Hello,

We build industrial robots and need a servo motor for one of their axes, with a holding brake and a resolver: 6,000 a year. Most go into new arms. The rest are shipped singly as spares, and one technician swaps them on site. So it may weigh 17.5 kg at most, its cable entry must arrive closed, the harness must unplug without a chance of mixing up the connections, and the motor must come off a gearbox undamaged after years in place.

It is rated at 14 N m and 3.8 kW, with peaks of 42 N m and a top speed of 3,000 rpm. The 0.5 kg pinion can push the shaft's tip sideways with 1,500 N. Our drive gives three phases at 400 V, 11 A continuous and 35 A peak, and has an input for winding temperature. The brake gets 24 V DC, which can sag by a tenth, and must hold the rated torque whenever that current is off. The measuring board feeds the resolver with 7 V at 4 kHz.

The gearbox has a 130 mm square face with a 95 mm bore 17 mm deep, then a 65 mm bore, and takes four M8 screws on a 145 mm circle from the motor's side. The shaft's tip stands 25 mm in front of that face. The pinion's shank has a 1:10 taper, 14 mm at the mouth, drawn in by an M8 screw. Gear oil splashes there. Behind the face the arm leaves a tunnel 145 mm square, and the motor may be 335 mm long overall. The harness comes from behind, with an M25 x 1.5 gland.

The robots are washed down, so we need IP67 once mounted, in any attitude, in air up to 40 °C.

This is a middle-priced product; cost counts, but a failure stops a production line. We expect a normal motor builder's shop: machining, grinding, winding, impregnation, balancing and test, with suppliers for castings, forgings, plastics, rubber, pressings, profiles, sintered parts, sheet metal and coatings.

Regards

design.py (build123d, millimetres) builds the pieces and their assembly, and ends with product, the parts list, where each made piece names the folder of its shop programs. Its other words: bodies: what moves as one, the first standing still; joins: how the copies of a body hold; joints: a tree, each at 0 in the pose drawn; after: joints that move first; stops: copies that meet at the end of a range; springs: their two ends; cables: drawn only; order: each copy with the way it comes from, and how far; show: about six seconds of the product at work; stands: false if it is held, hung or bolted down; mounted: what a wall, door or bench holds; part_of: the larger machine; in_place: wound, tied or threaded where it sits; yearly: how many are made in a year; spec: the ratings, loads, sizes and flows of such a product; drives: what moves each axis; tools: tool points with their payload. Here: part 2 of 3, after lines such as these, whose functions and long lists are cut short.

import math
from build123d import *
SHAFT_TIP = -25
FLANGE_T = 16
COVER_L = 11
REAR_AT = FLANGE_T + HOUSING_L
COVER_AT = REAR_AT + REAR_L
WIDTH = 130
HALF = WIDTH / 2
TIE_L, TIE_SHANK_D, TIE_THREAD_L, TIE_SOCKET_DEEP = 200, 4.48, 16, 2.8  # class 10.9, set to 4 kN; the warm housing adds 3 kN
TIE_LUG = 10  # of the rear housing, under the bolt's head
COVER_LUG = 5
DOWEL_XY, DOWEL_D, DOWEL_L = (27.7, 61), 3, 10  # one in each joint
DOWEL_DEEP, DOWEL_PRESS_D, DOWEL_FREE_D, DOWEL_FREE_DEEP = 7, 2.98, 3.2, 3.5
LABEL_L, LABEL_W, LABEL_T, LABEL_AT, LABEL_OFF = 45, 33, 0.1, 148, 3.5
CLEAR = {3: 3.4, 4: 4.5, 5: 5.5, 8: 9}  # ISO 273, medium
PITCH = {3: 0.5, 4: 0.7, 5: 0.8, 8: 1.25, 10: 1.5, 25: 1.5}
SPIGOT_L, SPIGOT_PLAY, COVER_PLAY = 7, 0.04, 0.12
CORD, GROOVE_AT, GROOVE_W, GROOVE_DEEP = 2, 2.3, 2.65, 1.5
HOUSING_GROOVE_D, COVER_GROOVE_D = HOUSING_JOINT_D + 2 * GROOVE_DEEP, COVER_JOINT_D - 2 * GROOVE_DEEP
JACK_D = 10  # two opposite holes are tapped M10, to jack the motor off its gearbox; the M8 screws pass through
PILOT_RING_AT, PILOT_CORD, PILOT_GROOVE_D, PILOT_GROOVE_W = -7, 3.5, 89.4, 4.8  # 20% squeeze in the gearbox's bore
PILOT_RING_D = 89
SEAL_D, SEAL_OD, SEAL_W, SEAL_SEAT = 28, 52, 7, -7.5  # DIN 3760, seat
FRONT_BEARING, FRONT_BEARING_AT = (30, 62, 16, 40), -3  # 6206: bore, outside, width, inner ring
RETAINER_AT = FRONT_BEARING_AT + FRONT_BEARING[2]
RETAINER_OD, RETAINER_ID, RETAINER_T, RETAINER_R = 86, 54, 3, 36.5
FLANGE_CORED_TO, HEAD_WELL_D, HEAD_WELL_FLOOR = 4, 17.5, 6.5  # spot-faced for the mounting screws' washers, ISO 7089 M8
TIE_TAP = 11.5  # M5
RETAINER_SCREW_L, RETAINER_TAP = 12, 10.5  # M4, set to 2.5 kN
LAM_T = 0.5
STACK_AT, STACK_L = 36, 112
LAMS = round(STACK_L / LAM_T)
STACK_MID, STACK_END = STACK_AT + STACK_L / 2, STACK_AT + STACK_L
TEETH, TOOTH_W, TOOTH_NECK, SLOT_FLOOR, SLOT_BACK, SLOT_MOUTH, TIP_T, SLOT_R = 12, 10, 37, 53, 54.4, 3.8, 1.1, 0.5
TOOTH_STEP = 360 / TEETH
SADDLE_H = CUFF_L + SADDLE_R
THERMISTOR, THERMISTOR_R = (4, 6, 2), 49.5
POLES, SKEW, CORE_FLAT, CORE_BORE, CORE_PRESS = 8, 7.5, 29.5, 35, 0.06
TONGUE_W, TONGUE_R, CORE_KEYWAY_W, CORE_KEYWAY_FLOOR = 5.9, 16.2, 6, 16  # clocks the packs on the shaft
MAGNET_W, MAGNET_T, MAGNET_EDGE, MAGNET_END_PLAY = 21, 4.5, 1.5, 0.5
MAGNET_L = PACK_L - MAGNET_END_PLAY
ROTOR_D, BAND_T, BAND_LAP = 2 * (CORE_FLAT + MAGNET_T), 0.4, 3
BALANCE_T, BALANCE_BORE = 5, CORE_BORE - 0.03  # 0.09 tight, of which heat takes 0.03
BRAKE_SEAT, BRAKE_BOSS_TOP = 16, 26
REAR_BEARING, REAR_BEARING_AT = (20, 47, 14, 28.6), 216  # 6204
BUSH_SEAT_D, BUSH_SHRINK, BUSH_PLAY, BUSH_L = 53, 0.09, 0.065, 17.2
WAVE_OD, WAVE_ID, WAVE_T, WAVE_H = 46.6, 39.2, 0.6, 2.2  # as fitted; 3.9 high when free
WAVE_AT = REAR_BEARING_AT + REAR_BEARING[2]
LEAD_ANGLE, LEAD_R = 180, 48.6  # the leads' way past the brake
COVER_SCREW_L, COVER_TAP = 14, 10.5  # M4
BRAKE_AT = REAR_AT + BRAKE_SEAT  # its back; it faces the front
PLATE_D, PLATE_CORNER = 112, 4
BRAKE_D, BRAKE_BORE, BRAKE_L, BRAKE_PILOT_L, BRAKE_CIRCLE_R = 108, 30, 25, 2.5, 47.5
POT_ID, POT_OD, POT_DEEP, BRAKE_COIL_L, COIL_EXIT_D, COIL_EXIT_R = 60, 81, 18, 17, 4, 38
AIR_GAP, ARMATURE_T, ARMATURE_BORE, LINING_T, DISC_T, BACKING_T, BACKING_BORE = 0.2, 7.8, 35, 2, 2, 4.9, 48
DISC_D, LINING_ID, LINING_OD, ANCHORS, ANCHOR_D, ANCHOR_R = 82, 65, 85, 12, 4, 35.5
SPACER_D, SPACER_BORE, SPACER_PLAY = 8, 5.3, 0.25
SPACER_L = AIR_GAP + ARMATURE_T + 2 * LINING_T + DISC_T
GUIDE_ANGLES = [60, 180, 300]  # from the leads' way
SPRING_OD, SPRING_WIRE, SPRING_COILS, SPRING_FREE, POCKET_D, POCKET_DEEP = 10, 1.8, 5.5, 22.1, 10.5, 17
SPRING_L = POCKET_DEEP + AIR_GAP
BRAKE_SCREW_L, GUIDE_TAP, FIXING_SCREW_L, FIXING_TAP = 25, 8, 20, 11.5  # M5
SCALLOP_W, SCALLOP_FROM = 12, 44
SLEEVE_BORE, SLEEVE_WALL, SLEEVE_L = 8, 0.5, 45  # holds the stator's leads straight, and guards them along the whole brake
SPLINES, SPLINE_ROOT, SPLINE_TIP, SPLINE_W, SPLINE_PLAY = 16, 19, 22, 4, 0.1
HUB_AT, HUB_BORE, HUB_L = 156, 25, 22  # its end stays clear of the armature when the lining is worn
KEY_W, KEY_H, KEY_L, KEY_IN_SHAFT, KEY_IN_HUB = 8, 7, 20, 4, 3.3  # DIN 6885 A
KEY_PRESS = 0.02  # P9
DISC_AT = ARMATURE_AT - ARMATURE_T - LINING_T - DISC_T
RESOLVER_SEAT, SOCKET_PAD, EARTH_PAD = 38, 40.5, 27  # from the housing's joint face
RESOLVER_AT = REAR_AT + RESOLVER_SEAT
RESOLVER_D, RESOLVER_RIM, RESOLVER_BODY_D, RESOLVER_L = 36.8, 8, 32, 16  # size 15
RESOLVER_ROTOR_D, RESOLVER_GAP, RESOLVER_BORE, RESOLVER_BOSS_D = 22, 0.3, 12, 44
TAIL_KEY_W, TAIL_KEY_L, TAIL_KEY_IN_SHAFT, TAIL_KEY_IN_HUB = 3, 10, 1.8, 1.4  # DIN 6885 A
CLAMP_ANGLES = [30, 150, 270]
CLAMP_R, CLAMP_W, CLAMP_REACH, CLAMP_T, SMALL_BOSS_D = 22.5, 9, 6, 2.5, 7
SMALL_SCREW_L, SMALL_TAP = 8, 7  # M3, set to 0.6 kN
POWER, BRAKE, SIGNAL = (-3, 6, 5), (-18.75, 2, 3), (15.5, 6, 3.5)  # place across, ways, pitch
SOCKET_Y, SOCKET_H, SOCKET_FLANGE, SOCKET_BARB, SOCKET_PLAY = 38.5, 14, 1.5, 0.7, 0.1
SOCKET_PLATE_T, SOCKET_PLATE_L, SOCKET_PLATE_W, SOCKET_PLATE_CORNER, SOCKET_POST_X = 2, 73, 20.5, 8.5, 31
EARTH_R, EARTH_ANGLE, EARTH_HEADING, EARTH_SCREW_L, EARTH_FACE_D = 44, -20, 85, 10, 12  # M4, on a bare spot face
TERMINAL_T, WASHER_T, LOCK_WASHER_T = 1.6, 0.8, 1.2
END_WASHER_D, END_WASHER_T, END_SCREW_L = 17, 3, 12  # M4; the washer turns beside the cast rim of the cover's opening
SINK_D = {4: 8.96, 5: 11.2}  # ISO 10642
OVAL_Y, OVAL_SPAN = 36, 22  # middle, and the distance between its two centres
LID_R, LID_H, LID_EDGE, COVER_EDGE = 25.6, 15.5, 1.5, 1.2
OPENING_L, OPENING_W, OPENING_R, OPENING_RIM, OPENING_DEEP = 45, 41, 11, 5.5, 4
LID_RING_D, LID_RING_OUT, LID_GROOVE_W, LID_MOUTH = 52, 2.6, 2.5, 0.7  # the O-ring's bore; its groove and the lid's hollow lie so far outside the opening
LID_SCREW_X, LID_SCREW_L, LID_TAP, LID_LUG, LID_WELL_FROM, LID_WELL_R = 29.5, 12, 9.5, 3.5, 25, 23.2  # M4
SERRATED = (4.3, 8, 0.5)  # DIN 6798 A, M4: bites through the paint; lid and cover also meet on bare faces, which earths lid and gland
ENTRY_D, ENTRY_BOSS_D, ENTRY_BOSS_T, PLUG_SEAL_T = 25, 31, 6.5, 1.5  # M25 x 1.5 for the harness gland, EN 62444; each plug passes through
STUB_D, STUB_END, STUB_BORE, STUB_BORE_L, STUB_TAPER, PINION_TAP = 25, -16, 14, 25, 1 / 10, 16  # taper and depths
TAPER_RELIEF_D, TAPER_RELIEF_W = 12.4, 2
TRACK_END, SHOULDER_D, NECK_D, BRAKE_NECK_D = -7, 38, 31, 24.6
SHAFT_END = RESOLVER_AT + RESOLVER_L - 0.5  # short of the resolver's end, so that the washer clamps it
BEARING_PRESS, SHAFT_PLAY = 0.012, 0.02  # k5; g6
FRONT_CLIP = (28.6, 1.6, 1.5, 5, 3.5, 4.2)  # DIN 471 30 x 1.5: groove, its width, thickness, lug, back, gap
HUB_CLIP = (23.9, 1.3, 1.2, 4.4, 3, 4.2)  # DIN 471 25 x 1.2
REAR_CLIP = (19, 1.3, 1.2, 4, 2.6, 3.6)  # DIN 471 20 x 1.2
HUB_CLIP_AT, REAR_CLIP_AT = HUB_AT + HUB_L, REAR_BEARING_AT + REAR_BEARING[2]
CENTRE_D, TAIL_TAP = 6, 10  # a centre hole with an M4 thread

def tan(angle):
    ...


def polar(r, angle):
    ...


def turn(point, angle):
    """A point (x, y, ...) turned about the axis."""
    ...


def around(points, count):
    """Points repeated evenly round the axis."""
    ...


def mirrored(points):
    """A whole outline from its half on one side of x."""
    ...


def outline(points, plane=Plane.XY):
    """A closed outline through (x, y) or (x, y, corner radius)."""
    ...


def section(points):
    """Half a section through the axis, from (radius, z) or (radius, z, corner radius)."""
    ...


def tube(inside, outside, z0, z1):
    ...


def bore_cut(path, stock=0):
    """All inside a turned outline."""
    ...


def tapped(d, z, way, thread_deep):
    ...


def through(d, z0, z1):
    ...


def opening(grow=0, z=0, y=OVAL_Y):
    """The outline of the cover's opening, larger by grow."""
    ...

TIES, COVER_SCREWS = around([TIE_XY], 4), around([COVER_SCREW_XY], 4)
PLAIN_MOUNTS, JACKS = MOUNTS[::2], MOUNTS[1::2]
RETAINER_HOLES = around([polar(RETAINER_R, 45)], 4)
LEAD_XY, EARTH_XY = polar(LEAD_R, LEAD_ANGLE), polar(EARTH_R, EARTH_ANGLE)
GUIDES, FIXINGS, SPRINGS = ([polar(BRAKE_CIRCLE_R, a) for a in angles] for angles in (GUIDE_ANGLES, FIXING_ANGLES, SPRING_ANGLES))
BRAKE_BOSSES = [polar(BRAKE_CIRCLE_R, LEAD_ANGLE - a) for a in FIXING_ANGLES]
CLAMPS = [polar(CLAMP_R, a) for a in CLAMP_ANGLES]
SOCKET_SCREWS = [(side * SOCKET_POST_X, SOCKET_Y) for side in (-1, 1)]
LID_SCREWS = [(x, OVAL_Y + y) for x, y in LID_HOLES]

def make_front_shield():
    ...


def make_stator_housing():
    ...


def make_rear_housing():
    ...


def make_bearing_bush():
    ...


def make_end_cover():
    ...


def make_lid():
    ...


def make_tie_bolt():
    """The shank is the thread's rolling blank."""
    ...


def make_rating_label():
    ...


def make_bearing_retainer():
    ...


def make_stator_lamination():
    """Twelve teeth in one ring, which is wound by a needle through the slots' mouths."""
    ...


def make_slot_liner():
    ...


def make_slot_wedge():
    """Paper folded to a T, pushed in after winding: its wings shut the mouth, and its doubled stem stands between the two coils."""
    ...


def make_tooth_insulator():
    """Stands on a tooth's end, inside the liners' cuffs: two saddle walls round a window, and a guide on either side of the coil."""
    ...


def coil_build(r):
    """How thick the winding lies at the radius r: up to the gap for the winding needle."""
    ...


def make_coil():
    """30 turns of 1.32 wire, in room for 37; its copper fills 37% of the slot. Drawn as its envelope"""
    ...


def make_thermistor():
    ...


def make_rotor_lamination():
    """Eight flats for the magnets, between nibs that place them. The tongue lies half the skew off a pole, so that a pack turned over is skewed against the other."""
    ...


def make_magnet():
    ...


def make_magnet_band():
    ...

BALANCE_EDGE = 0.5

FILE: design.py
def make_balance_ring():
    with BuildPart() as ring:
        revolve(tube(BALANCE_BORE, ROTOR_D, 0, BALANCE_T), Axis.Z)
        chamfer(ring.edges().filter_by(GeomType.CIRCLE), BALANCE_EDGE)
    return ring.part


def step(d, z, way, lead=0.5, long=0.5):
    """The chamfered start of a diameter at z."""
    return [(d / 2 - lead, z), (d / 2, z + way * long)]


FRONT_JOURNAL_D, REAR_JOURNAL_D = FRONT_BEARING[0] + BEARING_PRESS, REAR_BEARING[0] + BEARING_PRESS
CORE_SEAT_D, HUB_SEAT_D, TAIL_D = CORE_BORE + CORE_PRESS, HUB_BORE - SHAFT_PLAY, RESOLVER_BORE - SHAFT_PLAY
SHOULDER_END, CORE_SEAT_END, HUB_SEAT_END = STACK_AT - BALANCE_T, STACK_END + BALANCE_T + 2, HUB_CLIP_AT + 3
SHAFT_FRONT_PATH = [
    *step(STUB_D, SHAFT_TIP, 1, 0.8, 0.8), (STUB_D / 2, STUB_END), (SEAL_D / 2 - 0.8, STUB_END), (SEAL_D / 2, STUB_END + 1.5), (SEAL_D / 2, TRACK_END),
    *step(FRONT_JOURNAL_D, TRACK_END, 1, 0.3, 0.3), (FRONT_JOURNAL_D / 2, RETAINER_AT), *step(SHOULDER_D, RETAINER_AT, 1), (SHOULDER_D / 2, SHOULDER_END),
]
SHAFT_REAR_PATH = [
    *step(TAIL_D, SHAFT_END, -1), (TAIL_D / 2, RESOLVER_AT), *step(REAR_JOURNAL_D, RESOLVER_AT, -1), (REAR_JOURNAL_D / 2, REAR_BEARING_AT),
    *step(BRAKE_NECK_D, REAR_BEARING_AT, -1, 0.2, 0.2), (BRAKE_NECK_D / 2, HUB_SEAT_END + 1), (HUB_SEAT_D / 2, HUB_SEAT_END), (HUB_SEAT_D / 2, HUB_AT),
    *step(NECK_D, HUB_AT, -1), (NECK_D / 2, CORE_SEAT_END), *step(CORE_SEAT_D, CORE_SEAT_END, -1, 0.5, 1.5), (CORE_SEAT_D / 2, SHOULDER_END),
]
STUB_FLOOR = SHAFT_TIP + STUB_BORE_L
TAPER = [((STUB_BORE - STUB_TAPER * deep) / 2, SHAFT_TIP + deep) for deep in (0.8, STUB_BORE_L)]
STUB_BORE_PATH = [(STUB_BORE / 2 + 0.8, SHAFT_TIP), *TAPER]
SHAFT_GROOVES = [
    (FRONT_CLIP[0], FRONT_BEARING_AT - FRONT_CLIP[1], FRONT_BEARING_AT), (HUB_CLIP[0], HUB_CLIP_AT, HUB_CLIP_AT + HUB_CLIP[1]),
    (REAR_CLIP[0], REAR_CLIP_AT, REAR_CLIP_AT + REAR_CLIP[1]),
]
KEY_AT, KEY_FLOOR = HUB_AT + HUB_L / 2, HUB_BORE / 2 - KEY_IN_SHAFT
TAIL_KEY_AT, TAIL_KEY_FLOOR = RESOLVER_AT + RESOLVER_L / 2, RESOLVER_BORE / 2 - TAIL_KEY_IN_SHAFT
CORE_KEYWAY = (STACK_AT - CORE_KEYWAY_W / 2 - 0.5, CORE_SEAT_END + CORE_KEYWAY_W / 2 + 0.5)  # open to the rear
KEYWAYS = [  # middle, length, width, floor; all in one line, which clocks the resolver to the magnets
    (sum(CORE_KEYWAY) / 2, CORE_KEYWAY[1] - CORE_KEYWAY[0], CORE_KEYWAY_W, CORE_KEYWAY_FLOOR),
    (KEY_AT, KEY_L, KEY_W - KEY_PRESS, KEY_FLOOR), (TAIL_KEY_AT, TAIL_KEY_L, TAIL_KEY_W - KEY_PRESS, TAIL_KEY_FLOOR),
]


def make_shaft():
    with BuildPart() as shaft:
        revolve(section([(0, SHAFT_TIP), *SHAFT_FRONT_PATH, *SHAFT_REAR_PATH[::-1], (CENTRE_D / 2, SHAFT_END), (0, SHAFT_END - CENTRE_D / 2 / tan(30))]), Axis.Z)
        for d, z0, z1 in SHAFT_GROOVES:
            revolve(tube(d, SHOULDER_D, z0, z1), Axis.Z, mode=Mode.SUBTRACT)
        revolve(bore_cut(STUB_BORE_PATH), Axis.Z, mode=Mode.SUBTRACT)
        add(through(TAPER_RELIEF_D, STUB_FLOOR - TAPER_RELIEF_W, STUB_FLOOR), mode=Mode.SUBTRACT)
        add(tapped(8, STUB_FLOOR, 1, PINION_TAP), mode=Mode.SUBTRACT)
        add(tapped(4, SHAFT_END, -1, TAIL_TAP), mode=Mode.SUBTRACT)
        for middle, length, width, floor in KEYWAYS:
            with BuildSketch(Plane.YZ.offset(floor)):
                with Locations((0, middle)):
                    SlotOverall(length, width, rotation=90)
            extrude(amount=KEY_W, mode=Mode.SUBTRACT)
    return shaft.part


# ================================================================ brake
def notch(width, start, angle):
    """A round-ended notch from the radius start out through the brake's rim."""
    with BuildSketch() as sketch:
        with Locations(Rot(0, 0, angle) * Pos(start + BRAKE_D / 8, 0)):
            SlotOverall(BRAKE_D / 4, width)
    return sketch.sketch


LEAD_NOTCH = [(SCALLOP_W, SCALLOP_FROM, 0)]
GUIDE_NOTCHES = [(SPACER_D + SPACER_PLAY, BRAKE_CIRCLE_R - (SPACER_D + SPACER_PLAY) / 2, a) for a in GUIDE_ANGLES]
BRAKE_PILOT_D = BUSH_SEAT_D - SPIGOT_PLAY
BRAKE_BACK_PATH = [*step(BRAKE_PILOT_D, -BRAKE_PILOT_L, 1), (BRAKE_PILOT_D / 2, 0), *step(BRAKE_D, 0, 1)]


def make_brake_body():
    with BuildPart() as body:
        revolve(section([(BRAKE_BORE / 2, -BRAKE_PILOT_L), *BRAKE_BACK_PATH, *step(BRAKE_D, BRAKE_L, -1)[::-1], (BRAKE_BORE / 2, BRAKE_L)]), Axis.Z)
        revolve(tube(POT_ID, POT_OD, BRAKE_L - POT_DEEP, BRAKE_L), Axis.Z, mode=Mode.SUBTRACT)
        extrude(notch(*LEAD_NOTCH[0]), BRAKE_L, dir=(0, 0, 1), mode=Mode.SUBTRACT)
        with Locations((COIL_EXIT_R, 0)):  # the coil's leads
            add(through(COIL_EXIT_D, 0, BRAKE_L - POT_DEEP), mode=Mode.SUBTRACT)
        with Locations(*SPRINGS):
            add(through(POCKET_D, BRAKE_L - POCKET_DEEP, BRAKE_L), mode=Mode.SUBTRACT)
        with Locations(*FIXINGS):
            add(tapped(5, 0, 1, FIXING_TAP), mode=Mode.SUBTRACT)
        with Locations(*GUIDES):
            add(tapped(5, BRAKE_L, -1, GUIDE_TAP), mode=Mode.SUBTRACT)
    return body.part


def make_brake_coil():
    """640 turns of 0.45 wire, 15.3 ohms, taped and potted."""
    with BuildPart() as coil:
        revolve(tube(POT_ID + 0.4, POT_OD - 0.4, 0, BRAKE_COIL_L), Axis.Z)
        fillet(coil.edges().filter_by(GeomType.CIRCLE), 1)
    return coil.part


def plate_outline(notches):
    with BuildSketch() as plate:
        Circle(PLATE_D / 2)
        for sizes in notches:
            add(notch(*sizes), mode=Mode.SUBTRACT)
        fillet([v for v in plate.vertices() if math.hypot(v.X, v.Y) > PLATE_D / 2 - 0.01 and abs(v.Y) > 0.01], PLATE_CORNER)
    return plate.sketch


def make_armature():
    with BuildPart() as armature:
        with BuildSketch():
            add(plate_outline(LEAD_NOTCH + GUIDE_NOTCHES))
            Circle(ARMATURE_BORE / 2, mode=Mode.SUBTRACT)
        extrude(amount=ARMATURE_T)
    return armature.part


def make_backing_plate():
    with BuildPart() as plate:
        with BuildSketch():
            add(plate_outline(LEAD_NOTCH))
            Circle(BACKING_BORE / 2, mode=Mode.SUBTRACT)
        extrude(amount=BACKING_T)
        with Locations(Pos(0, 0, BACKING_T)), Locations(*GUIDES):
            CounterSinkHole(CLEAR[5] / 2, SINK_D[5] / 2, counter_sink_angle=90)
    return plate.part


SPACER_EDGE = 0.3


def make_brake_spacer():
    with BuildPart() as spacer:
        revolve(tube(SPACER_BORE, SPACER_D, 0, SPACER_L), Axis.Z)
        chamfer(spacer.edges().filter_by(GeomType.CIRCLE).group_by(SortBy.RADIUS)[-1], SPACER_EDGE)
    return spacer.part


def make_brake_spring():
    with BuildPart() as spring:
        revolve(tube(SPRING_OD - 2 * SPRING_WIRE, SPRING_OD, 0, SPRING_L), Axis.Z)
    return spring.part


def spline_outline(play=0):
    root, tip, w = SPLINE_ROOT + 2 * play, SPLINE_TIP + 2 * play, SPLINE_W / 2 + play
    return around([(root, -w, 0.8), (tip, 0.5 - w, 0.8), (tip, w - 0.5, 0.8), (root, w, 0.8)], SPLINES)


ANCHOR_HOLES = around([(ANCHOR_R, 0)], ANCHORS)


def make_brake_disc():
    with BuildPart() as disc:
        with BuildSketch():
            Circle(DISC_D / 2)
            add(outline(spline_outline(SPLINE_PLAY)), mode=Mode.SUBTRACT)
            with Locations(*ANCHOR_HOLES):
                Circle(ANCHOR_D / 2, mode=Mode.SUBTRACT)
        extrude(amount=DISC_T)
    return disc.part


def make_brake_lining(stock=0):
    """Moulded on both sides of the disc, round its rim and through its holes; there is no glue line."""
    with BuildPart() as lining:
        revolve(tube(LINING_ID, LINING_OD, -LINING_T - stock, DISC_T + LINING_T + stock), Axis.Z)
        add(make_brake_disc(), mode=Mode.SUBTRACT)
    return lining.part


def hub_bore(d=HUB_BORE):
    with BuildSketch() as bore:
        Circle(d / 2)
        RectangleRounded(HUB_BORE / 2 + KEY_IN_HUB, KEY_W + SHAFT_PLAY, 0.25, align=(Align.MIN, Align.CENTER))
    return bore.sketch


def make_brake_hub(bore=HUB_BORE):
    with BuildPart() as hub:
        with BuildSketch():
            add(outline(spline_outline()))
            add(hub_bore(bore), mode=Mode.SUBTRACT)
        extrude(amount=HUB_L)
        for z, way in ((0, 1), (HUB_L, -1)):
            revolve(bore_cut([(HUB_BORE / 2 + 0.7, z), (HUB_BORE / 2 + 0.1, z + way * 0.5)]), Axis.Z, mode=Mode.SUBTRACT)
            lead = [(SPLINE_TIP - 1.5, z), (SPLINE_TIP + 1, z), (SPLINE_TIP + 1, z + way * 0.8), (SPLINE_TIP - 0.3, z + way * 0.8)]
            revolve(section(lead), Axis.Z, mode=Mode.SUBTRACT)  # leads the teeth into the disc
    return hub.part


# ================================================================ resolver and connections
CLAMP_OUTLINE = [(CLAMP_W / 2, CLAMP_W / 2, 3), (-CLAMP_REACH, CLAMP_W / 2, 1), (-CLAMP_REACH, -CLAMP_W / 2, 1), (CLAMP_W / 2, -CLAMP_W / 2, 3)]


def make_resolver_clamp():
    with BuildPart() as clamp:
        with BuildSketch():
            add(outline(CLAMP_OUTLINE))
            Circle(CLEAR[3] / 2, mode=Mode.SUBTRACT)
        extrude(amount=CLAMP_T)
    return clamp.part


def make_resolver_stator():
    bore, rim, body = RESOLVER_ROTOR_D / 2 + RESOLVER_GAP, RESOLVER_D / 2, RESOLVER_BODY_D / 2
    with BuildPart() as stator:
        revolve(section([(bore, 0), *step(RESOLVER_D, 0, 1), (rim, RESOLVER_RIM), (body, RESOLVER_RIM), (body, RESOLVER_L, 1), (bore, RESOLVER_L)]), Axis.Z)
    return stator.part


def make_resolver_rotor():
    with BuildPart() as rotor:
        revolve(tube(RESOLVER_BORE, RESOLVER_ROTOR_D, 0, RESOLVER_L), Axis.Z)
        chamfer(rotor.edges().filter_by(GeomType.CIRCLE), 0.5)
        Box(RESOLVER_BORE / 2 + TAIL_KEY_IN_HUB, TAIL_KEY_W + SHAFT_PLAY, RESOLVER_L, align=(Align.MIN, Align.CENTER, Align.MIN), mode=Mode.SUBTRACT)
    return rotor.part


END_WASHER_EDGE = 0.3


def make_end_washer():
    bore, sink = CLEAR[4] / 2, SINK_D[4] / 2
    rim = [*step(END_WASHER_D, 0, 1, END_WASHER_EDGE, END_WASHER_EDGE), *step(END_WASHER_D, END_WASHER_T, -1, END_WASHER_EDGE, END_WASHER_EDGE)[::-1]]
    with BuildPart() as washer:
        revolve(section([(bore, 0), *rim, (sink, END_WASHER_T), (bore, END_WASHER_T - sink + bore)]), Axis.Z)
    return washer.part


def contacts(ways, pitch):
    """The place of each contact of a socket, in two rows."""
    return [((k - (ways / 2 - 1) / 2) * pitch, row * pitch / 2) for k in range(ways // 2) for row in (-1, 1)]


def socket_size(ways, pitch):
    return ways / 2 * pitch + 2, 2 * pitch + 2


def make_socket(ways, pitch):
    """Wires enter at z = 0; the harness plugs in from above. At each end a flange and a barb hold it in the plate."""
    (length, width), top = socket_size(ways, pitch), SOCKET_FLANGE + SOCKET_PLATE_T
    with BuildPart() as housing:
        with BuildSketch():
            RectangleRounded(length, width, 0.8)
        extrude(amount=SOCKET_H)
        with BuildSketch():
            RectangleRounded(length + 2 * SOCKET_FLANGE, width - 2, 0.8)
        extrude(amount=SOCKET_FLANGE)
        for side in (-1, 1):
            barb = [(side * length / 2, top), (side * (length / 2 + SOCKET_BARB), top), (side * length / 2, top + 3)]
            extrude(outline(barb, Plane.XZ), width / 4, both=True)
        with BuildSketch(Plane.XY.offset(SOCKET_H)):  # one cell for each pin; the round ones key the plug
            if ways == 2:  # the brake's two cells are one chamber, so that its plug's tongue enters no other socket
                Rectangle(pitch / 2, pitch)
            for k, place in enumerate(contacts(ways, pitch)):
                with Locations(place):
                    Circle(pitch / 2 - 0.4) if k % 3 == 0 else Rectangle(pitch - 0.8, pitch - 0.8)
                    Circle(0.6, mode=Mode.SUBTRACT)
        extrude(amount=-SOCKET_H / 2, mode=Mode.SUBTRACT)
        with Locations((0, -pitch - 1, SOCKET_H - 3)):
            Box(4, 2, 2)  # the catch for the plug's latch, on the side of the lid's opening
    return housing.part


SOCKETS = [POWER, BRAKE, SIGNAL]
SOCKET_PLATE_OUTLINE = [
    (side * (SOCKET_PLATE_L / 2 - x), y, 2) for side in (1, -1)
    for x, y in [(0, -SOCKET_PLATE_W / 2), (0, SOCKET_PLATE_W / 2 - SOCKET_PLATE_CORNER), (SOCKET_PLATE_CORNER, SOCKET_PLATE_W / 2)][::side]
]
SOCKET_PLATE_HOLES = [(x, 0) for x, _ in SOCKET_SCREWS]


def socket_cutout(x, ways, pitch):
    length, width = (size / 2 + SOCKET_PLAY for size in socket_size(ways, pitch))
    return mirrored([(x - length, -width, 0.8), (x + length, -width, 0.8)])


def make_socket_plate():
    with BuildPart() as plate:
        with BuildSketch():
            add(outline(SOCKET_PLATE_OUTLINE))
            for socket in SOCKETS:
                add(outline(socket_cutout(*socket)), mode=Mode.SUBTRACT)
            with Locations(*SOCKET_PLATE_HOLES):
                Circle(CLEAR[3] / 2, mode=Mode.SUBTRACT)
        extrude(amount=SOCKET_PLATE_T)
    return plate.part


TERMINAL_W, TERMINAL_BARREL_D, TERMINAL_BORE, TERMINAL_NECK, TERMINAL_END = 8, 4.2, 2.6, 7, 14


def make_earth_terminal():
    neck = Plane.YZ.offset(TERMINAL_NECK) * Pos(0, TERMINAL_BARREL_D / 2)
    with BuildPart() as terminal:
        with BuildSketch():
            Circle(TERMINAL_W / 2)
            Rectangle(TERMINAL_W / 2 + 0.1, TERMINAL_W, align=(Align.MIN, Align.CENTER))
            Circle(4.3 / 2, mode=Mode.SUBTRACT)
        extrude(amount=TERMINAL_T)
        with BuildSketch(Plane.YZ.offset(TERMINAL_W / 2) * Pos(0, TERMINAL_T / 2)):
            RectangleRounded(TERMINAL_W, TERMINAL_T, 0.3)
        with BuildSketch(neck):
            RectangleRounded(TERMINAL_BARREL_D, TERMINAL_BARREL_D, TERMINAL_BARREL_D / 2 - 0.02)
        loft()
        with BuildSketch(neck):
            Circle(TERMINAL_BARREL_D / 2)
            Circle(TERMINAL_BORE / 2, mode=Mode.SUBTRACT)
        extrude(amount=TERMINAL_END - TERMINAL_NECK)
    return terminal.part


# ================================================================ standard parts
def make_cap_screw(d, length):
    head, key = {3: (5.5, 2.5), 4: (7, 3), 5: (8.5, 4)}[d]  # ISO 4762
    with BuildPart() as screw:
        revolve(section([(0, -length), *step(d, -length, 1, 0.12 * d, 0.12 * d), (d / 2, 0), (head / 2, 0), *step(head, d, -1, 0.08 * d, 0.1 * d)[::-1], (0, d)]), Axis.Z)
        with BuildSketch(Plane.XY.offset(d)):
            RegularPolygon(key / 2, 6, major_radius=False)
        extrude(amount=-0.55 * d, mode=Mode.SUBTRACT)
    return screw.part


def make_countersunk_screw(d, length):
    """ISO 10642; the top of its head lies on z = 0."""
    with BuildPart() as screw:
        revolve(section([(0, -length), *step(d, -length, 1, 0.1 * d, 0.1 * d), (d / 2, (d - SINK_D[d]) / 2), (SINK_D[d] / 2, 0), (0, 0)]), Axis.Z)
        with BuildSketch():
            RegularPolygon({4: 2.5, 5: 3}[d] / 2, 6, major_radius=False)
        extrude(amount=-0.45 * d, mode=Mode.SUBTRACT)
    return screw.part


def make_serrated_washer(inside, outside, t):
    """Pressed flat."""
    with BuildPart() as washer:
        with BuildSketch():
            Circle(outside / 2)
            Circle(inside / 2, mode=Mode.SUBTRACT)
            with PolarLocations(outside / 2, 11):
                Rectangle(1.8, 0.3, mode=Mode.SUBTRACT)
        extrude(amount=t)
    return washer.part


def make_lock_washer():
    """DIN 7980 M4, pressed flat."""
    with BuildPart() as washer:
        revolve(tube(4.6, 7, 0, LOCK_WASHER_T), Axis.Z)
        with Locations(Location((3.5, 0, LOCK_WASHER_T / 2), (30, 0, 0))):
            Box(3.5, 0.25, 4 * LOCK_WASHER_T, mode=Mode.SUBTRACT)
    return washer.part


def make_dowel():
    with BuildPart() as dowel:
        revolve(tube(0, DOWEL_D, 0, DOWEL_L), Axis.Z)
        chamfer(dowel.edges().filter_by(GeomType.CIRCLE), 0.3)
    return dowel.part


def make_washer(inside, outside, t):
    with BuildPart() as washer:
        revolve(tube(inside, outside, 0, t), Axis.Z)
    return washer.part


def make_o_ring(bore, cord):
    with BuildPart() as ring:
        Torus((bore + cord) / 2, cord / 2)
    return ring.part


def make_lid_o_ring():
    """As it lies in its groove."""
    with BuildPart() as ring:
        with BuildSketch(Plane.YZ):
            with Locations((OPENING_W / 2 + LID_RING_OUT, 0)):
                Circle(CORD / 2)
        sweep(path=opening(LID_RING_OUT, y=0).wire())
    return ring.part


BALL_SHARE = 0.3  # a ball's diameter, of the bearing's outside less its bore


def make_inner_ring(bore, outside, width, land):
    with BuildPart() as ring:
        revolve(section([(bore / 2, 0, 1), (land / 2, 0), (land / 2, width), (bore / 2, width, 1)]), Axis.Z)
        with Locations((0, 0, width / 2)):
            Torus((bore + outside) / 4, BALL_SHARE * (outside - bore) / 2 + 0.02, mode=Mode.SUBTRACT)
    return ring.part


def make_outer_ring(bore, outside, width, land):
    r, lip, seal = outside / 2, land / 2 + 0.05, outside / 2 - 4.5
    with BuildPart() as ring:
        revolve(section([(lip, 0.4), (seal, 0.4), (seal, 0), (r, 0, 1), (r, width, 1), (seal, width), (seal, width - 0.4), (lip, width - 0.4)]), Axis.Z)
        with Locations((0, 0, width / 2)):
            Torus((bore + outside) / 4, BALL_SHARE * (outside - bore) / 2)
    return ring.part


def make_shaft_seal():
    """The air side lies on z = 0; lip and garter spring face the gearbox oil at +z."""
    r, h, w = SEAL_D / 2, (SEAL_OD - SEAL_D) / 2, SEAL_W
    ring = [(0.93, 0), (1, 0.1), (1, 0.9), (0.93, 1), (0.76, 1), (0.72, 0.95), (0.72, 0.28)]
    lip = [(0.3, 0.28), (0.25, 0.42), (0.3, 0.56), (0.3, 0.76), (0.36, 0.8), (0.36, 0.88), (0.3, 0.95), (0.23, 0.95), (0, 0.72), (0.205, 0.28), (0.22, 0)]
    with BuildPart() as seal:
        revolve(section([(r + a * h, b * w) for a, b in ring] + [(r + a * w, b * w) for a, b in lip]), Axis.Z)
        with Locations((0, 0, 0.66 * w)):
            Torus(r + 0.34 * w, 0.07 * w)
    return seal.part


def wave_edge(radius):
    wave = (WAVE_H - WAVE_T) / 2
    return Edge.make_spline([(*polar(radius, a), wave + polar(wave, 3 * a)[0]) for a in range(0, 360, 10)], periodic=True)


def make_wave_spring():
    with BuildPart() as washer:
        extrude(Face.make_surface_from_curves(wave_edge(WAVE_ID / 2), wave_edge(WAVE_OD / 2)), amount=WAVE_T, dir=(0, 0, 1))
    return washer.part


def make_circlip(groove, slot, t, lug, back, gap):
    inner, across = groove / 2, gap / 2 + 2
    down = math.sqrt((inner + lug - 2) ** 2 - across**2)
    with BuildPart() as ring:
        with BuildSketch() as flat:
            with Locations((0, 0.2 * back)):
                Circle(inner + 0.8 * back)
            with Locations((-across, -0.6 * inner), (across, -0.6 * inner)):
                Rectangle(4, inner + lug, align=(Align.CENTER, Align.MAX))
            Circle(inner + lug, mode=Mode.INTERSECT)
            Circle(inner, mode=Mode.SUBTRACT)
            Rectangle(gap, inner + 2 * lug, align=(Align.CENTER, Align.MAX), mode=Mode.SUBTRACT)
            fillet(flat.vertices(), 0.15 * back)
            with Locations((-across, -down), (across, -down)):
                Circle(1, mode=Mode.SUBTRACT)
        extrude(amount=t)
    return ring.part


def make_key(width, height, length):
    with BuildPart() as key:
        with BuildSketch():
            SlotOverall(length, width)
        extrude(amount=height)
        chamfer(key.edges().group_by(Axis.Z)[0] + key.edges().group_by(Axis.Z)[-1], 0.3 if width > 4 else 0.2)
    return key.part


PLUG_L, PLUG_COLLAR_D, PLUG_COLLAR_T, PLUG_KEY, PLUG_RELIEF = 8, 30, 2.5, 10, 1.5  # blanking plug M25 x 1.5


def make_entry_plug():
    r = ENTRY_D / 2
    with BuildPart() as plug:
        revolve(section([
            (0, -PLUG_L), *step(ENTRY_D, -PLUG_L, 1, 1, 1), (r, -PLUG_RELIEF), (r - 1.2, -PLUG_RELIEF), (r - 1.2, 0),
            (PLUG_COLLAR_D / 2, 0), *step(PLUG_COLLAR_D, PLUG_COLLAR_T, -1)[::-1], (0, PLUG_COLLAR_T),
        ]), Axis.Z)
        with BuildSketch(Plane.XY.offset(PLUG_COLLAR_T)):
            RegularPolygon(PLUG_KEY / 2, 6, major_radius=False)
        extrude(amount=-6, mode=Mode.SUBTRACT)
    return plug.part


# ================================================================ assembly
def at(z, xy=(0, 0), angle=0, flip=False):
    """A place in the motor: z behind the flange face, xy across, turned by angle; flip faces the piece to the front."""
    motor = Location(Plane((0, 0, HALF), x_dir=(0, 1, 0), z_dir=(1, 0, 0)))
    return motor * Pos(*xy, z) * Rot(0, 0, angle) * Rot(180 * flip, 0, 0)


def in_brake(z, xy=(0, 0)):
    """A place in the brake: z from its back toward the front."""
    return at(BRAKE_AT, angle=LEAD_ANGLE, flip=True) * Pos(*xy, z)


def coil_end(r):
    """The station of the coils' rear ends at the radius r."""
    return STACK_END + SADDLE_H + coil_build(r)


TOOTH_ANGLES = [LEAD_ANGLE + TOOTH_STEP * (k - 1) for k in range(TEETH)]  # U, V, W, U, ...
WARM_TEETH = [3, 7, 11]  # one thermistor in each phase
ROWS = [(STACK_AT, -SKEW / 2), (STACK_MID, SKEW / 2)]
JOINT_RING = GROOVE_AT + GROOVE_W / 2
CLAMP_AT, EARTH_AT, SOCKET_PLATE_AT = RESOLVER_AT + RESOLVER_RIM, REAR_AT + EARTH_PAD, REAR_AT + SOCKET_PAD
SOCKET_AT, LID_AT, ENTRY_XY = SOCKET_PLATE_AT - SOCKET_FLANGE, COVER_AT + COVER_L, (0, OVAL_Y)
END_WASHER_AT, BRAKE_IN = RESOLVER_AT + RESOLVER_L, DISC_AT - LINING_T - BACKING_T

if __name__ == "__main__":
    stator_lamination, rotor_lamination = make_stator_lamination(), make_rotor_lamination()
    insulator, liner, wedge, coil, thermistor = make_tooth_insulator(), make_slot_liner(), make_slot_wedge(), make_coil(), make_thermistor()
    magnet, balance_ring, spacer, spring = make_magnet(), make_balance_ring(), make_brake_spacer(), make_brake_spring()
    clamp, dowel, housing_ring = make_resolver_clamp(), make_dowel(), make_o_ring(HOUSING_GROOVE_D - 2 * CORD, CORD)
    tie_bolt, brake_screw, small_screw = make_tie_bolt(), make_countersunk_screw(5, BRAKE_SCREW_L), make_cap_screw(3, SMALL_SCREW_L)
    fixing_screw, lid_washer = make_cap_screw(5, FIXING_SCREW_L), make_serrated_washer(*SERRATED)
    retainer_screw, cover_screw, lid_screw = make_cap_screw(4, RETAINER_SCREW_L), make_cap_screw(4, COVER_SCREW_L), make_cap_screw(4, LID_SCREW_L)
    assembly = Compound(children=[
        at(0) * make_front_shield(),  # Front shield-1
        at(FLANGE_T) * make_stator_housing(),  # Stator housing-1
        at(REAR_AT) * make_rear_housing(),  # Rear housing-1
        at(COVER_AT) * make_end_cover(),  # End cover-1
        at(LID_AT - GROOVE_DEEP / 2, ENTRY_XY) * make_lid_o_ring(),  # Lid O-ring-1
        at(LID_AT, ENTRY_XY) * make_lid(),  # Lid-1
        Pos(LABEL_AT, LABEL_OFF, WIDTH) * make_rating_label(),  # Rating label-1
        *[at(REAR_AT + TIE_LUG, xy) * tie_bolt for xy in TIES],  # Tie bolt
        *[at(COVER_AT + COVER_LUG, xy) * cover_screw for xy in COVER_SCREWS],  # Cover screw
        *[at(LID_AT + LID_LUG, xy) * lid_washer for xy in LID_SCREWS],  # Lid washer
        *[at(LID_AT + LID_LUG + SERRATED[2], xy) * lid_screw for xy in LID_SCREWS],  # Lid screw
        at(LID_AT + LID_H, ENTRY_XY) * make_washer(ENTRY_D + 0.2, PLUG_COLLAR_D, PLUG_SEAL_T),  # Plug seal-1
        at(LID_AT + LID_H + PLUG_SEAL_T, ENTRY_XY) * make_entry_plug(),  # Entry plug-1
        *[at(z, DOWEL_XY) * dowel for z in (FLANGE_T - DOWEL_DEEP, REAR_AT + DOWEL_DEEP - DOWEL_L, COVER_AT - DOWEL_DEEP)],  # Dowel
        at(PILOT_RING_AT) * make_o_ring(PILOT_RING_D, PILOT_CORD),  # Pilot O-ring-1
        *[at(z) * housing_ring for z in (FLANGE_T + JOINT_RING, REAR_AT - JOINT_RING)],  # Housing O-ring
        at(COVER_AT - JOINT_RING) * make_o_ring(COVER_GROOVE_D, CORD),  # Cover O-ring-1
        at(SEAL_SEAT, flip=True) * make_shaft_seal(),  # Shaft seal-1

        at(FRONT_BEARING_AT) * make_outer_ring(*FRONT_BEARING),  # Front bearing outer ring-1
        at(FRONT_BEARING_AT) * make_inner_ring(*FRONT_BEARING),  # Front bearing inner ring-1
        at(RETAINER_AT) * make_bearing_retainer(),  # Bearing retainer-1
        *[at(RETAINER_AT + RETAINER_T, xy) * retainer_screw for xy in RETAINER_HOLES],  # Retainer screw
        at(FRONT_BEARING_AT, flip=True) * make_circlip(*FRONT_CLIP),  # Front circlip-1
        at(REAR_BEARING_AT) * make_outer_ring(*REAR_BEARING),  # Rear bearing outer ring-1
        at(REAR_BEARING_AT) * make_inner_ring(*REAR_BEARING),  # Rear bearing inner ring-1
        at(WAVE_AT + WAVE_H - BUSH_L) * make_bearing_bush(),  # Bearing bush-1
        at(WAVE_AT) * make_wave_spring(),  # Wave spring-1
        at(REAR_CLIP_AT) * make_circlip(*REAR_CLIP),  # Rear circlip-1
        *[at(STACK_AT + LAM_T * k, angle=LEAD_ANGLE) * stator_lamination for k in range(LAMS)],  # Stator lamination
        *[at(STACK_AT, angle=a + TOOTH_STEP / 2) * liner for a in TOOTH_ANGLES],  # Slot liner
        *[at(STACK_AT, angle=a + TOOTH_STEP / 2) * wedge for a in TOOTH_ANGLES],  # Slot wedge
        *[at(z, angle=a, flip=z == STACK_AT) * insulator for z in (STACK_AT, STACK_END) for a in TOOTH_ANGLES],  # Tooth insulator
        *[at(STACK_MID, angle=a) * coil for a in TOOTH_ANGLES],  # Coil
        *[at(coil_end(THERMISTOR_R), angle=TOOTH_ANGLES[k]) * Pos(THERMISTOR_R, 0) * Rot(0, -TOOTH_STEP / 2, 0) * thermistor for k in WARM_TEETH],  # Thermistor
        at(0) * make_shaft(),  # Shaft-1
        *[at(STACK_AT + LAM_T * k) * rotor_lamination for k in range(LAMS // 2)],  # Rotor lamination
        *[at(STACK_MID + LAM_T * (k + 1), flip=True) * rotor_lamination for k in range(LAMS // 2)],  # Rotor lamination
        *[at(z + MAGNET_END_PLAY / 2, angle=a + 360 * k / POLES) * Pos(CORE_FLAT, 0) * magnet for z, a in ROWS for k in range(POLES)],  # Magnet
        at(STACK_AT - BAND_LAP) * make_magnet_band(),  # Magnet band-1
        *[at(z) * balance_ring for z in (SHOULDER_END, STACK_END)],  # Balance ring
        in_brake(0) * make_brake_body(),  # Brake body-1
        in_brake(BRAKE_L - POT_DEEP) * make_brake_coil(),  # Brake coil-1
        *[in_brake(BRAKE_L - POCKET_DEEP, xy) * spring for xy in SPRINGS],  # Brake spring
        in_brake(BRAKE_L + AIR_GAP) * make_armature(),  # Armature-1
        at(DISC_AT) * make_brake_disc(),  # Brake disc-1
        at(DISC_AT) * make_brake_lining(),  # Brake lining-1
        *[in_brake(BRAKE_L, xy) * spacer for xy in GUIDES],  # Brake spacer
        in_brake(BRAKE_L + SPACER_L) * make_backing_plate(),  # Backing plate-1
        *[in_brake(BRAKE_L + SPACER_L + BACKING_T, xy) * brake_screw for xy in GUIDES],  # Brake screw
        *[at(REAR_AT + BRAKE_BOSS_TOP, xy) * fixing_screw for xy in BRAKE_BOSSES],  # Fixing screw
        at(BRAKE_IN, LEAD_XY) * make_washer(SLEEVE_BORE, SLEEVE_BORE + 2 * SLEEVE_WALL, SLEEVE_L),  # Lead sleeve-1
        at(HUB_AT) * make_brake_hub(),  # Brake hub-1
        at(KEY_AT, (KEY_FLOOR, 0)) * Rot(0, 90, 0) * make_key(KEY_W, KEY_H, KEY_L),  # Key-1
        at(TAIL_KEY_AT, (TAIL_KEY_FLOOR, 0)) * Rot(0, 90, 0) * make_key(TAIL_KEY_W, TAIL_KEY_W, TAIL_KEY_L),  # Resolver key-1
        at(HUB_CLIP_AT) * make_circlip(*HUB_CLIP),  # Hub circlip-1
        at(RESOLVER_AT) * make_resolver_stator(),  # Resolver stator-1
        at(RESOLVER_AT) * make_resolver_rotor(),  # Resolver rotor-1
        at(END_WASHER_AT) * make_end_washer(),  # End washer-1
        at(END_WASHER_AT + END_WASHER_T) * make_countersunk_screw(4, END_SCREW_L),  # End screw-1
        *[at(CLAMP_AT, xy, a) * clamp for xy, a in zip(CLAMPS, CLAMP_ANGLES)],  # Resolver clamp
        *[at(CLAMP_AT + CLAMP_T, xy) * small_screw for xy in CLAMPS],  # Small screw
        at(SOCKET_PLATE_AT, (0, SOCKET_Y)) * make_socket_plate(),  # Socket plate-1
        *[at(SOCKET_PLATE_AT + SOCKET_PLATE_T, xy) * small_screw for xy in SOCKET_SCREWS],  # Small screw
        at(SOCKET_AT, (POWER[0], SOCKET_Y)) * make_socket(*POWER[1:]),  # Power socket-1
        at(SOCKET_AT, (BRAKE[0], SOCKET_Y)) * make_socket(*BRAKE[1:]),  # Brake socket-1
        at(SOCKET_AT, (SIGNAL[0], SOCKET_Y)) * make_socket(*SIGNAL[1:]),  # Signal socket-1
        at(EARTH_AT, EARTH_XY, EARTH_HEADING) * make_earth_terminal(),  # Earth terminal-1
        at(EARTH_AT + TERMINAL_T, EARTH_XY) * make_washer(4.3, 9, WASHER_T),  # Earth washer-1
        at(EARTH_AT + TERMINAL_T + WASHER_T, EARTH_XY) * make_lock_washer(),  # Earth lock washer-1
        at(EARTH_AT + TERMINAL_T + WASHER_T + LOCK_WASHER_T, EARTH_XY) * make_cap_screw(4, EARTH_SCREW_L),  # Earth screw-1
    ])


# ================================================================ wiring
def spot(r, angle, z, way=(0, 0, 1), across=0):
    """A point of a lead and its direction (outward, round, to the rear); across shifts it along the tangent."""
    u, v = turn((r, across), angle)
    du, dv = turn(way[:2], angle)
    return ["frame", [z, u, HALF + v], [way[2], du, dv]]


def lead(d, colour, *points):
    return {"d": d, "finish": f"{colour} plastic", "through": list(points)}


def arc(r, a0, a1, z):
    count = max(1, round(abs(a1 - a0) / 25))
    return [spot(r, a0 + (a1 - a0) * k / count, z, (0, math.copysign(1, a1 - a0), 0)) for k in range(count + 1)]


COIL_TAIL, LINK_D, LINK_RISE = 5.5, 2, 6.5  # where a coil's two ends lie beside its middle; sleeved links
PHASE_D, BRAKE_LEAD_D, SIGNAL_D = 2.7, 1.3, 1
LANES, STAR_LANE, PHASE_COLOURS = (38.6, 41, 43.4), 45.8, ("brown", "black", "grey")
BUNDLE = {"phase": [(-0.85, -1.5), (1.7, 0), (-0.85, 1.5)], "thermistor": [(1.5, 2.6), (1.5, -2.6)]}
SLEEVE_END, ROUND_FROM = BRAKE_IN + SLEEVE_L, LEAD_ANGLE - 35  # behind the wall the leads run round the hub, with the length to reach their sockets outside the housing


def link(r, first, second, colour, lands=-1):
    """From the end of one coil over the others to the start of the next."""
    a0, a1, z = TOOTH_ANGLES[first], TOOTH_ANGLES[second], coil_end(r)
    lead_in, lead_out = (math.degrees((side * COIL_TAIL + rise) / r) for side, rise in ((1, LINK_RISE), (lands, -LINK_RISE)))
    return lead(LINK_D, colour, spot(r, a0, z, across=COIL_TAIL), *arc(r, a0 + lead_in, a1 + lead_out, z + LINK_RISE), spot(r, a1, z, (0, 0, -1), lands * COIL_TAIL))


def in_bundle(kind, k, z):
    out, across = BUNDLE[kind][k]
    return spot(LEAD_R + out, LEAD_ANGLE, z, across=across)


def contact_place(socket, k):
    """Radius and angle of contact k of a socket."""
    x, ways, pitch = socket
    u, v = contacts(ways, pitch)[k]
    return math.hypot(x + u, SOCKET_Y + v), math.degrees(math.atan2(SOCKET_Y + v, x + u))


def to_socket(socket, k, start, drop):
    """Round the hub from the angle start, so far under the sockets, and up into contact k."""
    r, angle = contact_place(socket, k)
    return [*arc(r, start, angle + math.copysign(math.degrees(drop / r), start - angle), SOCKET_AT - drop), spot(r, angle, SOCKET_AT)]


def phase_lead(k):
    (out, across), (contact, drop) = BUNDLE["phase"][k], ((4, 11.6), (3, 8.6), (2, 8.6))[k]
    r = LEAD_R + out
    start = spot(r, TOOTH_ANGLES[k], coil_end(r) + PHASE_D / 2 * (k != 1), (0, 1 - k, 0.1), -2 * (k == 1))
    along = [spot(r, LEAD_ANGLE, coil_end(r) + PHASE_D / 2 + 0.3, (0, 1 - k, 0), across - (1 - k) * 9)] * (k != 1)
    turn_in = spot(r - (4.5, 3.3, 4)[k], LEAD_ANGLE, SOCKET_AT - drop - 0.3, ((-0.55, -0.46, -0.5)[k], -1, 0.15), across - 10)
    return lead(PHASE_D, PHASE_COLOURS[k], start, *along, in_bundle("phase", k, BRAKE_IN + 1), in_bundle("phase", k, SLEEVE_END), turn_in, *to_socket(POWER, contact, ROUND_FROM, drop))


def brake_lead(k):
    r = COIL_EXIT_R + (k - 0.5) * (BRAKE_LEAD_D + 0.2)
    rise = [spot(r, LEAD_ANGLE, z) for z in (BRAKE_AT - BRAKE_L + POT_DEEP, SOCKET_AT - 10)]
    return lead(BRAKE_LEAD_D, ("red", "blue")[k], *rise, spot(r + k, LEAD_ANGLE - 9, SOCKET_AT - 4.2, (0.1, -1, 0)), *to_socket(BRAKE, k, ROUND_FROM, 4.2))


def thermistor_end(k, side, way):
    return spot(THERMISTOR_R, TOOTH_ANGLES[WARM_TEETH[k]], coil_end(THERMISTOR_R) + THERMISTOR[2] / 2, (0, way, 0), side * THERMISTOR[1] / 2)


def thermistor_link(k):
    a0, a1 = TOOTH_ANGLES[WARM_TEETH[k]], TOOTH_ANGLES[WARM_TEETH[k + 1]]
    return lead(SIGNAL_D, "white", thermistor_end(k, 1, 1), *arc(THERMISTOR_R + 0.5, a0 + 20, a1 - 20, coil_end(THERMISTOR_R) + 1.5), thermistor_end(k + 1, -1, 1))


def thermistor_lead(k):
    way = 2 * k - 1
    r, across = THERMISTOR_R + 3, BUNDLE["thermistor"][k][1]
    start = [thermistor_end(2 * k, way, way), *arc(r, LEAD_ANGLE - way * 42, LEAD_ANGLE - way * 14, coil_end(r) + 1.5)]
    turn_in = spot(LEAD_R - 0.5 + 3.5 * k, LEAD_ANGLE, SOCKET_AT - 6, (-0.6 + 0.3 * k, -1, 0), across - 10)
    along = [in_bundle("thermistor", k, z) for z in (BRAKE_IN, SLEEVE_END)]
    return lead(SIGNAL_D, "white", *start, *along, turn_in, *to_socket(POWER, k, ROUND_FROM - 5, 6))


def resolver_lead(k):
    """Three pairs, each over the hub, down beside it and round into the socket, with slack to turn the resolver's stator."""
    pair, (r, _) = k // 2, contact_place(SIGNAL, k)
    angle, z, drop = 6 * pair - 4, CLAMP_AT + 4 + 1.5 * (k % 2), 6.2 - 1.5 * pair
    over = [spot(RESOLVER_BODY_D / 2, angle, z, (1, 0, 0)), spot(r - 5, angle, z, (1, 0, 0)), spot(r, angle, z - 5, (0, 0, -1)), spot(r, angle, SOCKET_AT - drop + 5, (0, 0, -1))]
    return lead(SIGNAL_D, ("red", "white", "yellow", "blue", "black", "orange")[k], *over, *to_socket(SIGNAL, k, angle + 7, drop))


def earth_lead():
    (du, dv), z = polar(1, EARTH_HEADING), EARTH_AT + TERMINAL_BARREL_D / 2
    start = ["frame", [z, EARTH_XY[0] + du * TERMINAL_END, HALF + EARTH_XY[1] + dv * TERMINAL_END], [0, du, dv]]
    return lead(PHASE_D, "green", start, *to_socket(POWER, 5, EARTH_ANGLE + 42, SOCKET_AT - z))


# ================================================================ product
def names(piece, count, first=1):
    return [f"{piece}-{k}" for k in range(first, first + count)]


def made(folder, material, finish, **more):
    return {"folder": folder, "material": material, "finish": finish, **more}


def bought(name, material, finish, grams, **more):
    return {"bought": name, "material": material, "finish": finish, "grams": grams, **more}


def thread(male, d, z0, z1, xy=(0, 0)):
    return [{"male": male, "d": d, "pitch": PITCH[d], "from": [*xy, z0], "to": [*xy, z1]}]


def o_ring(bore, cord=CORD):
    return {"bought": f"ORING {bore:g}x{cord:g}", "material": "rubber FKM", "finish": "black rubber"}


def put(copies, way=1, travel=40, **more):
    """One step along the axis: way 1 from the rear, -1 from the front."""
    return {"put": [copies] if isinstance(copies, str) else copies, "from": [way, 0, 0], "travel": travel, **more}


def outward(angle):
    return [0, *polar(1, angle)]


PAINT = "#bdbeb8 paint"
STATOR_LAMS, ROTOR_LAMS = names("Stator lamination", LAMS), names("Rotor lamination", LAMS)
MAGNETS, COILS, LINERS, INSULATORS = names("Magnet", 2 * POLES), names("Coil", TEETH), names("Slot liner", TEETH), names("Tooth insulator", 2 * TEETH)
WEDGES, PACKS = names("Slot wedge", TEETH), {"front pack": ROTOR_LAMS[:LAMS // 2], "rear pack": ROTOR_LAMS[LAMS // 2:]}
SOCKET_COPIES = ["Power socket-1", "Brake socket-1", "Signal socket-1"]
AXIS = {"at": [0, 0, HALF], "axis": [1, 0, 0]}

product = {
    "name": "Robot axis servo motor, 14 N m, 3.8 kW, with brake and resolver",
    "yearly": 6000,
    "part_of": "industrial robot",
    "stands": False,
    "mounted": ["Front shield-1"],
    "pieces": {
        "Front shield": made("front_shield", "aluminium A380", PAINT, inside="aluminium", threads=[
            *[thread(False, 5, FLANGE_T, FLANGE_T - TIE_TAP, xy)[0] for xy in TIES], *[thread(False, JACK_D, HEAD_WELL_FLOOR, 0, xy)[0] for xy in JACKS],
        ]),
        "Stator housing": made("stator_housing", "aluminium 6063-T6", PAINT),
        "Rear housing": made("rear_housing", "aluminium A380", PAINT),
        "End cover": made("end_cover", "aluminium A380", PAINT),
        "Lid": made("lid", "aluminium A380", PAINT),
        "Bearing bush": made("bearing_bush", "steel C45", "bright steel"),
        "Socket plate": made("socket_plate", "structural steel S355", "zinc steel"),
        "Tie bolt": made("tie_bolt", "bolt steel 23MnB4", PAINT, threads=thread(True, 5, -TIE_L, TIE_THREAD_L - TIE_L)),
        "Rating label": made("rating_label", "PET", "white plastic"),
        "Bearing retainer": made("bearing_retainer", "structural steel S355", "zinc steel"),
        "Stator lamination": made("stator_lamination", "electrical steel M400-50A", "steel"),
        "Tooth insulator": made("tooth_insulator", "PPS-GF40", "#c8b088 plastic"),
        "Shaft": made("shaft", "alloy steel 42CrMo4", "bright steel"),
        "Rotor lamination": made("rotor_lamination", "electrical steel M400-50A", "steel"),
        "Balance ring": made("balance_ring", "brass C360", "brass"),
        "Brake body": made("brake_body", "mild steel S235", "zinc steel"),
        "Armature": made("armature", "mild steel S235", "steel"),
        "Backing plate": made("backing_plate", "mild steel S235", "steel"),
        "Brake spacer": made("brake_spacer", "free-cutting steel 11SMnPb30", "steel"),
        "Brake spring": made("brake_spring", "spring steel", "steel"),
        "Brake disc": made("brake_disc", "steel DC01", "steel"),
        "Brake lining": made("brake_lining", "bakelite", "#4a3b30 plastic"),  # a phenolic friction compound, friction 0.3 or more up to 200 C
        "Brake hub": made("brake_hub", "sintered steel", "steel"),
        "Resolver clamp": made("resolver_clamp", "structural steel S355", "zinc steel"),
        "End washer": made("end_washer", "free-cutting steel 11SMnPb30", "zinc steel"),
        "Slot liner": bought("aramid slot paper 0.25, class H, cut and creased", "aramid paper", "#e8d9a8 plastic", 1.5),
        "Slot wedge": bought("aramid slot closure and phase paper 0.35, class H, cut and folded", "aramid paper", "#e8d9a8 plastic", 1.9),
        "Coil": bought("enamelled copper wire 1.32, class H, winding of 30 turns, 400 V 9.7 A", "copper", "copper", 103),
        "Thermistor": bought("PTC thermistor 150 C, DIN 44081", "ceramic", "#303030 plastic", 0.3),
        "Magnet": bought(f"neodymium loaf magnet N38UH {MAGNET_W} x {MAGNET_T} x {MAGNET_L:g}", "neodymium", "nickel", 30.9),
        "Magnet band": bought("glass banding tape with epoxy, class H, wound 0.4 thick", "glass fibre", "#c9c48a plastic", 20),
        "Brake coil": bought("enamelled copper wire 0.45, potted brake coil of 640 turns, 24 V 38 W", "copper, potted", "copper", 215),
        "Resolver stator": bought("frameless brushless resolver size 15, 7 V 4 kHz", "laminated steel, copper", "steel", 58),
        "Resolver rotor": bought("frameless brushless resolver size 15, 7 V 4 kHz", "laminated steel, copper", "steel", 30),
        "Front bearing outer ring": bought("ball bearing 6206-2RS C3 30 x 62 x 16, seals and grease for 150 C", "bearing steel", "bright steel", 135),
        "Front bearing inner ring": bought("ball bearing 6206-2RS C3 30 x 62 x 16, seals and grease for 150 C", "bearing steel", "bright steel", 65),
        "Rear bearing outer ring": bought("ball bearing 6204-2RS C3 20 x 47 x 14, seals and grease for 150 C", "bearing steel", "bright steel", 72),
        "Rear bearing inner ring": bought("ball bearing 6204-2RS C3 20 x 47 x 14, seals and grease for 150 C", "bearing steel", "bright steel", 34),
        "Wave spring": bought("wave spring washer for bearing 6204, 46.6 x 39.2 x 0.6, 90 N", "spring steel", "bright steel", 2.35, flexible=True),
        "Shaft seal": bought("rotary shaft seal 28 x 52 x 7, type A, fkm", "rubber FKM", "#5a4030 rubber", 21),
        "Front circlip": bought("shaft circlip DIN 471 30 x 1.5, groove 28.6 x 1.6", "spring steel", "blackened spring steel", 3.2),
        "Hub circlip": bought("shaft circlip DIN 471 25 x 1.2, groove 23.9 x 1.3", "spring steel", "blackened spring steel", 1.84),
        "Rear circlip": bought("shaft circlip DIN 471 20 x 1.2, groove 19 x 1.3", "spring steel", "blackened spring steel", 1.3),
        "Key": bought("parallel key DIN6885 A 8 x 7 x 20, steel C45", "steel C45", "bright steel", 8.04),
        "Resolver key": bought("parallel key DIN6885 A 3 x 3 x 10, steel C45", "steel C45", "bright steel", 0.66),
        "Dowel": {"bought": f"ISO2338 {DOWEL_D}x{DOWEL_L}"},
        "Pilot O-ring": o_ring(PILOT_RING_D, PILOT_CORD),
        "Housing O-ring": o_ring(HOUSING_GROOVE_D - 2 * CORD),
        "Cover O-ring": o_ring(COVER_GROOVE_D),
        "Lid O-ring": bought(f"O-ring {LID_RING_D} x {CORD}, fkm, laid in a rounded rectangular groove", "rubber FKM", "black rubber", 1),
        "Cover screw": {"bought": f"ISO4762 M4x{COVER_SCREW_L}", "finish": PAINT},
        "Lid screw": {"bought": f"ISO4762 M4x{LID_SCREW_L}", "material": "stainless steel 304", "finish": "stainless steel"},
        "Lid washer": bought("serrated lock washer DIN 6798 A, M4, 4.3 x 8 x 0.5", "stainless spring steel 301", "stainless steel", 0.13),
        "Retainer screw": {"bought": f"ISO4762 M4x{RETAINER_SCREW_L}"},
        "Brake screw": {"bought": f"ISO10642 M5x{BRAKE_SCREW_L}"},
        "Fixing screw": {"bought": f"ISO4762 M5x{FIXING_SCREW_L}"},
        "Small screw": {"bought": f"ISO4762 M3x{SMALL_SCREW_L}"},
        "End screw": {"bought": f"ISO10642 M4x{END_SCREW_L}"},
        "Earth screw": {"bought": f"ISO4762 M4x{EARTH_SCREW_L}", "finish": "zinc steel"},
        "Earth washer": {"bought": "ISO7089 M4"},
        "Earth lock washer": bought("spring lock washer M4, DIN 7980, square section, 4.1 x 7 x 1.2", "zinc steel", "zinc steel", 0.19),
        "Earth terminal": bought("bare ring terminal 2.5 mm2, M4", "copper, tinned", "tin", 1.2),
        "Lead sleeve": bought("silicone-coated glass sleeving, bore 8, wall 0.5, class H", "silicone", "#b5532f rubber", 0.8),
        "Plug seal": bought("flat sealing ring 25 x 30 x 1.5, aluminium, for M25", "aluminium, annealed", "aluminium", 0.85),
        "Entry plug": bought("blanking plug M25x1.5 for a cable entry, steel, hexagon socket 10", "mild steel S235", "zinc steel", 39, threads=thread(True, ENTRY_D, -PLUG_RELIEF, -PLUG_L)),
        "Power socket": bought("keyed snap-in panel socket, 6 ways, 600 V 32 A", "PA6-GF30 V0", "white plastic", 8),
        "Brake socket": bought("keyed snap-in panel socket, 2 ways in one chamber, pitch 3, 250 V 5 A", "PA6-GF30 V0", "white plastic", 1.3),
        "Signal socket": bought("keyed snap-in panel socket, 6 ways, 250 V 5 A", "PA6-GF30 V0", "black plastic", 4),
    },
    "bodies": {
        "frame": [],
        "rotor": [
            "Shaft-1", *ROTOR_LAMS, *MAGNETS, "Magnet band-1", *names("Balance ring", 2), "Front bearing inner ring-1", "Rear bearing inner ring-1", "Front circlip-1", "Rear circlip-1",
            "Key-1", "Brake hub-1", "Hub circlip-1", "Resolver key-1", "Resolver rotor-1", "End washer-1", "End screw-1",
            "Brake disc-1", "Brake lining-1",  # the disc floats 0.1 along its spline when the brake opens
        ],
        "armature": ["Armature-1"],
    },
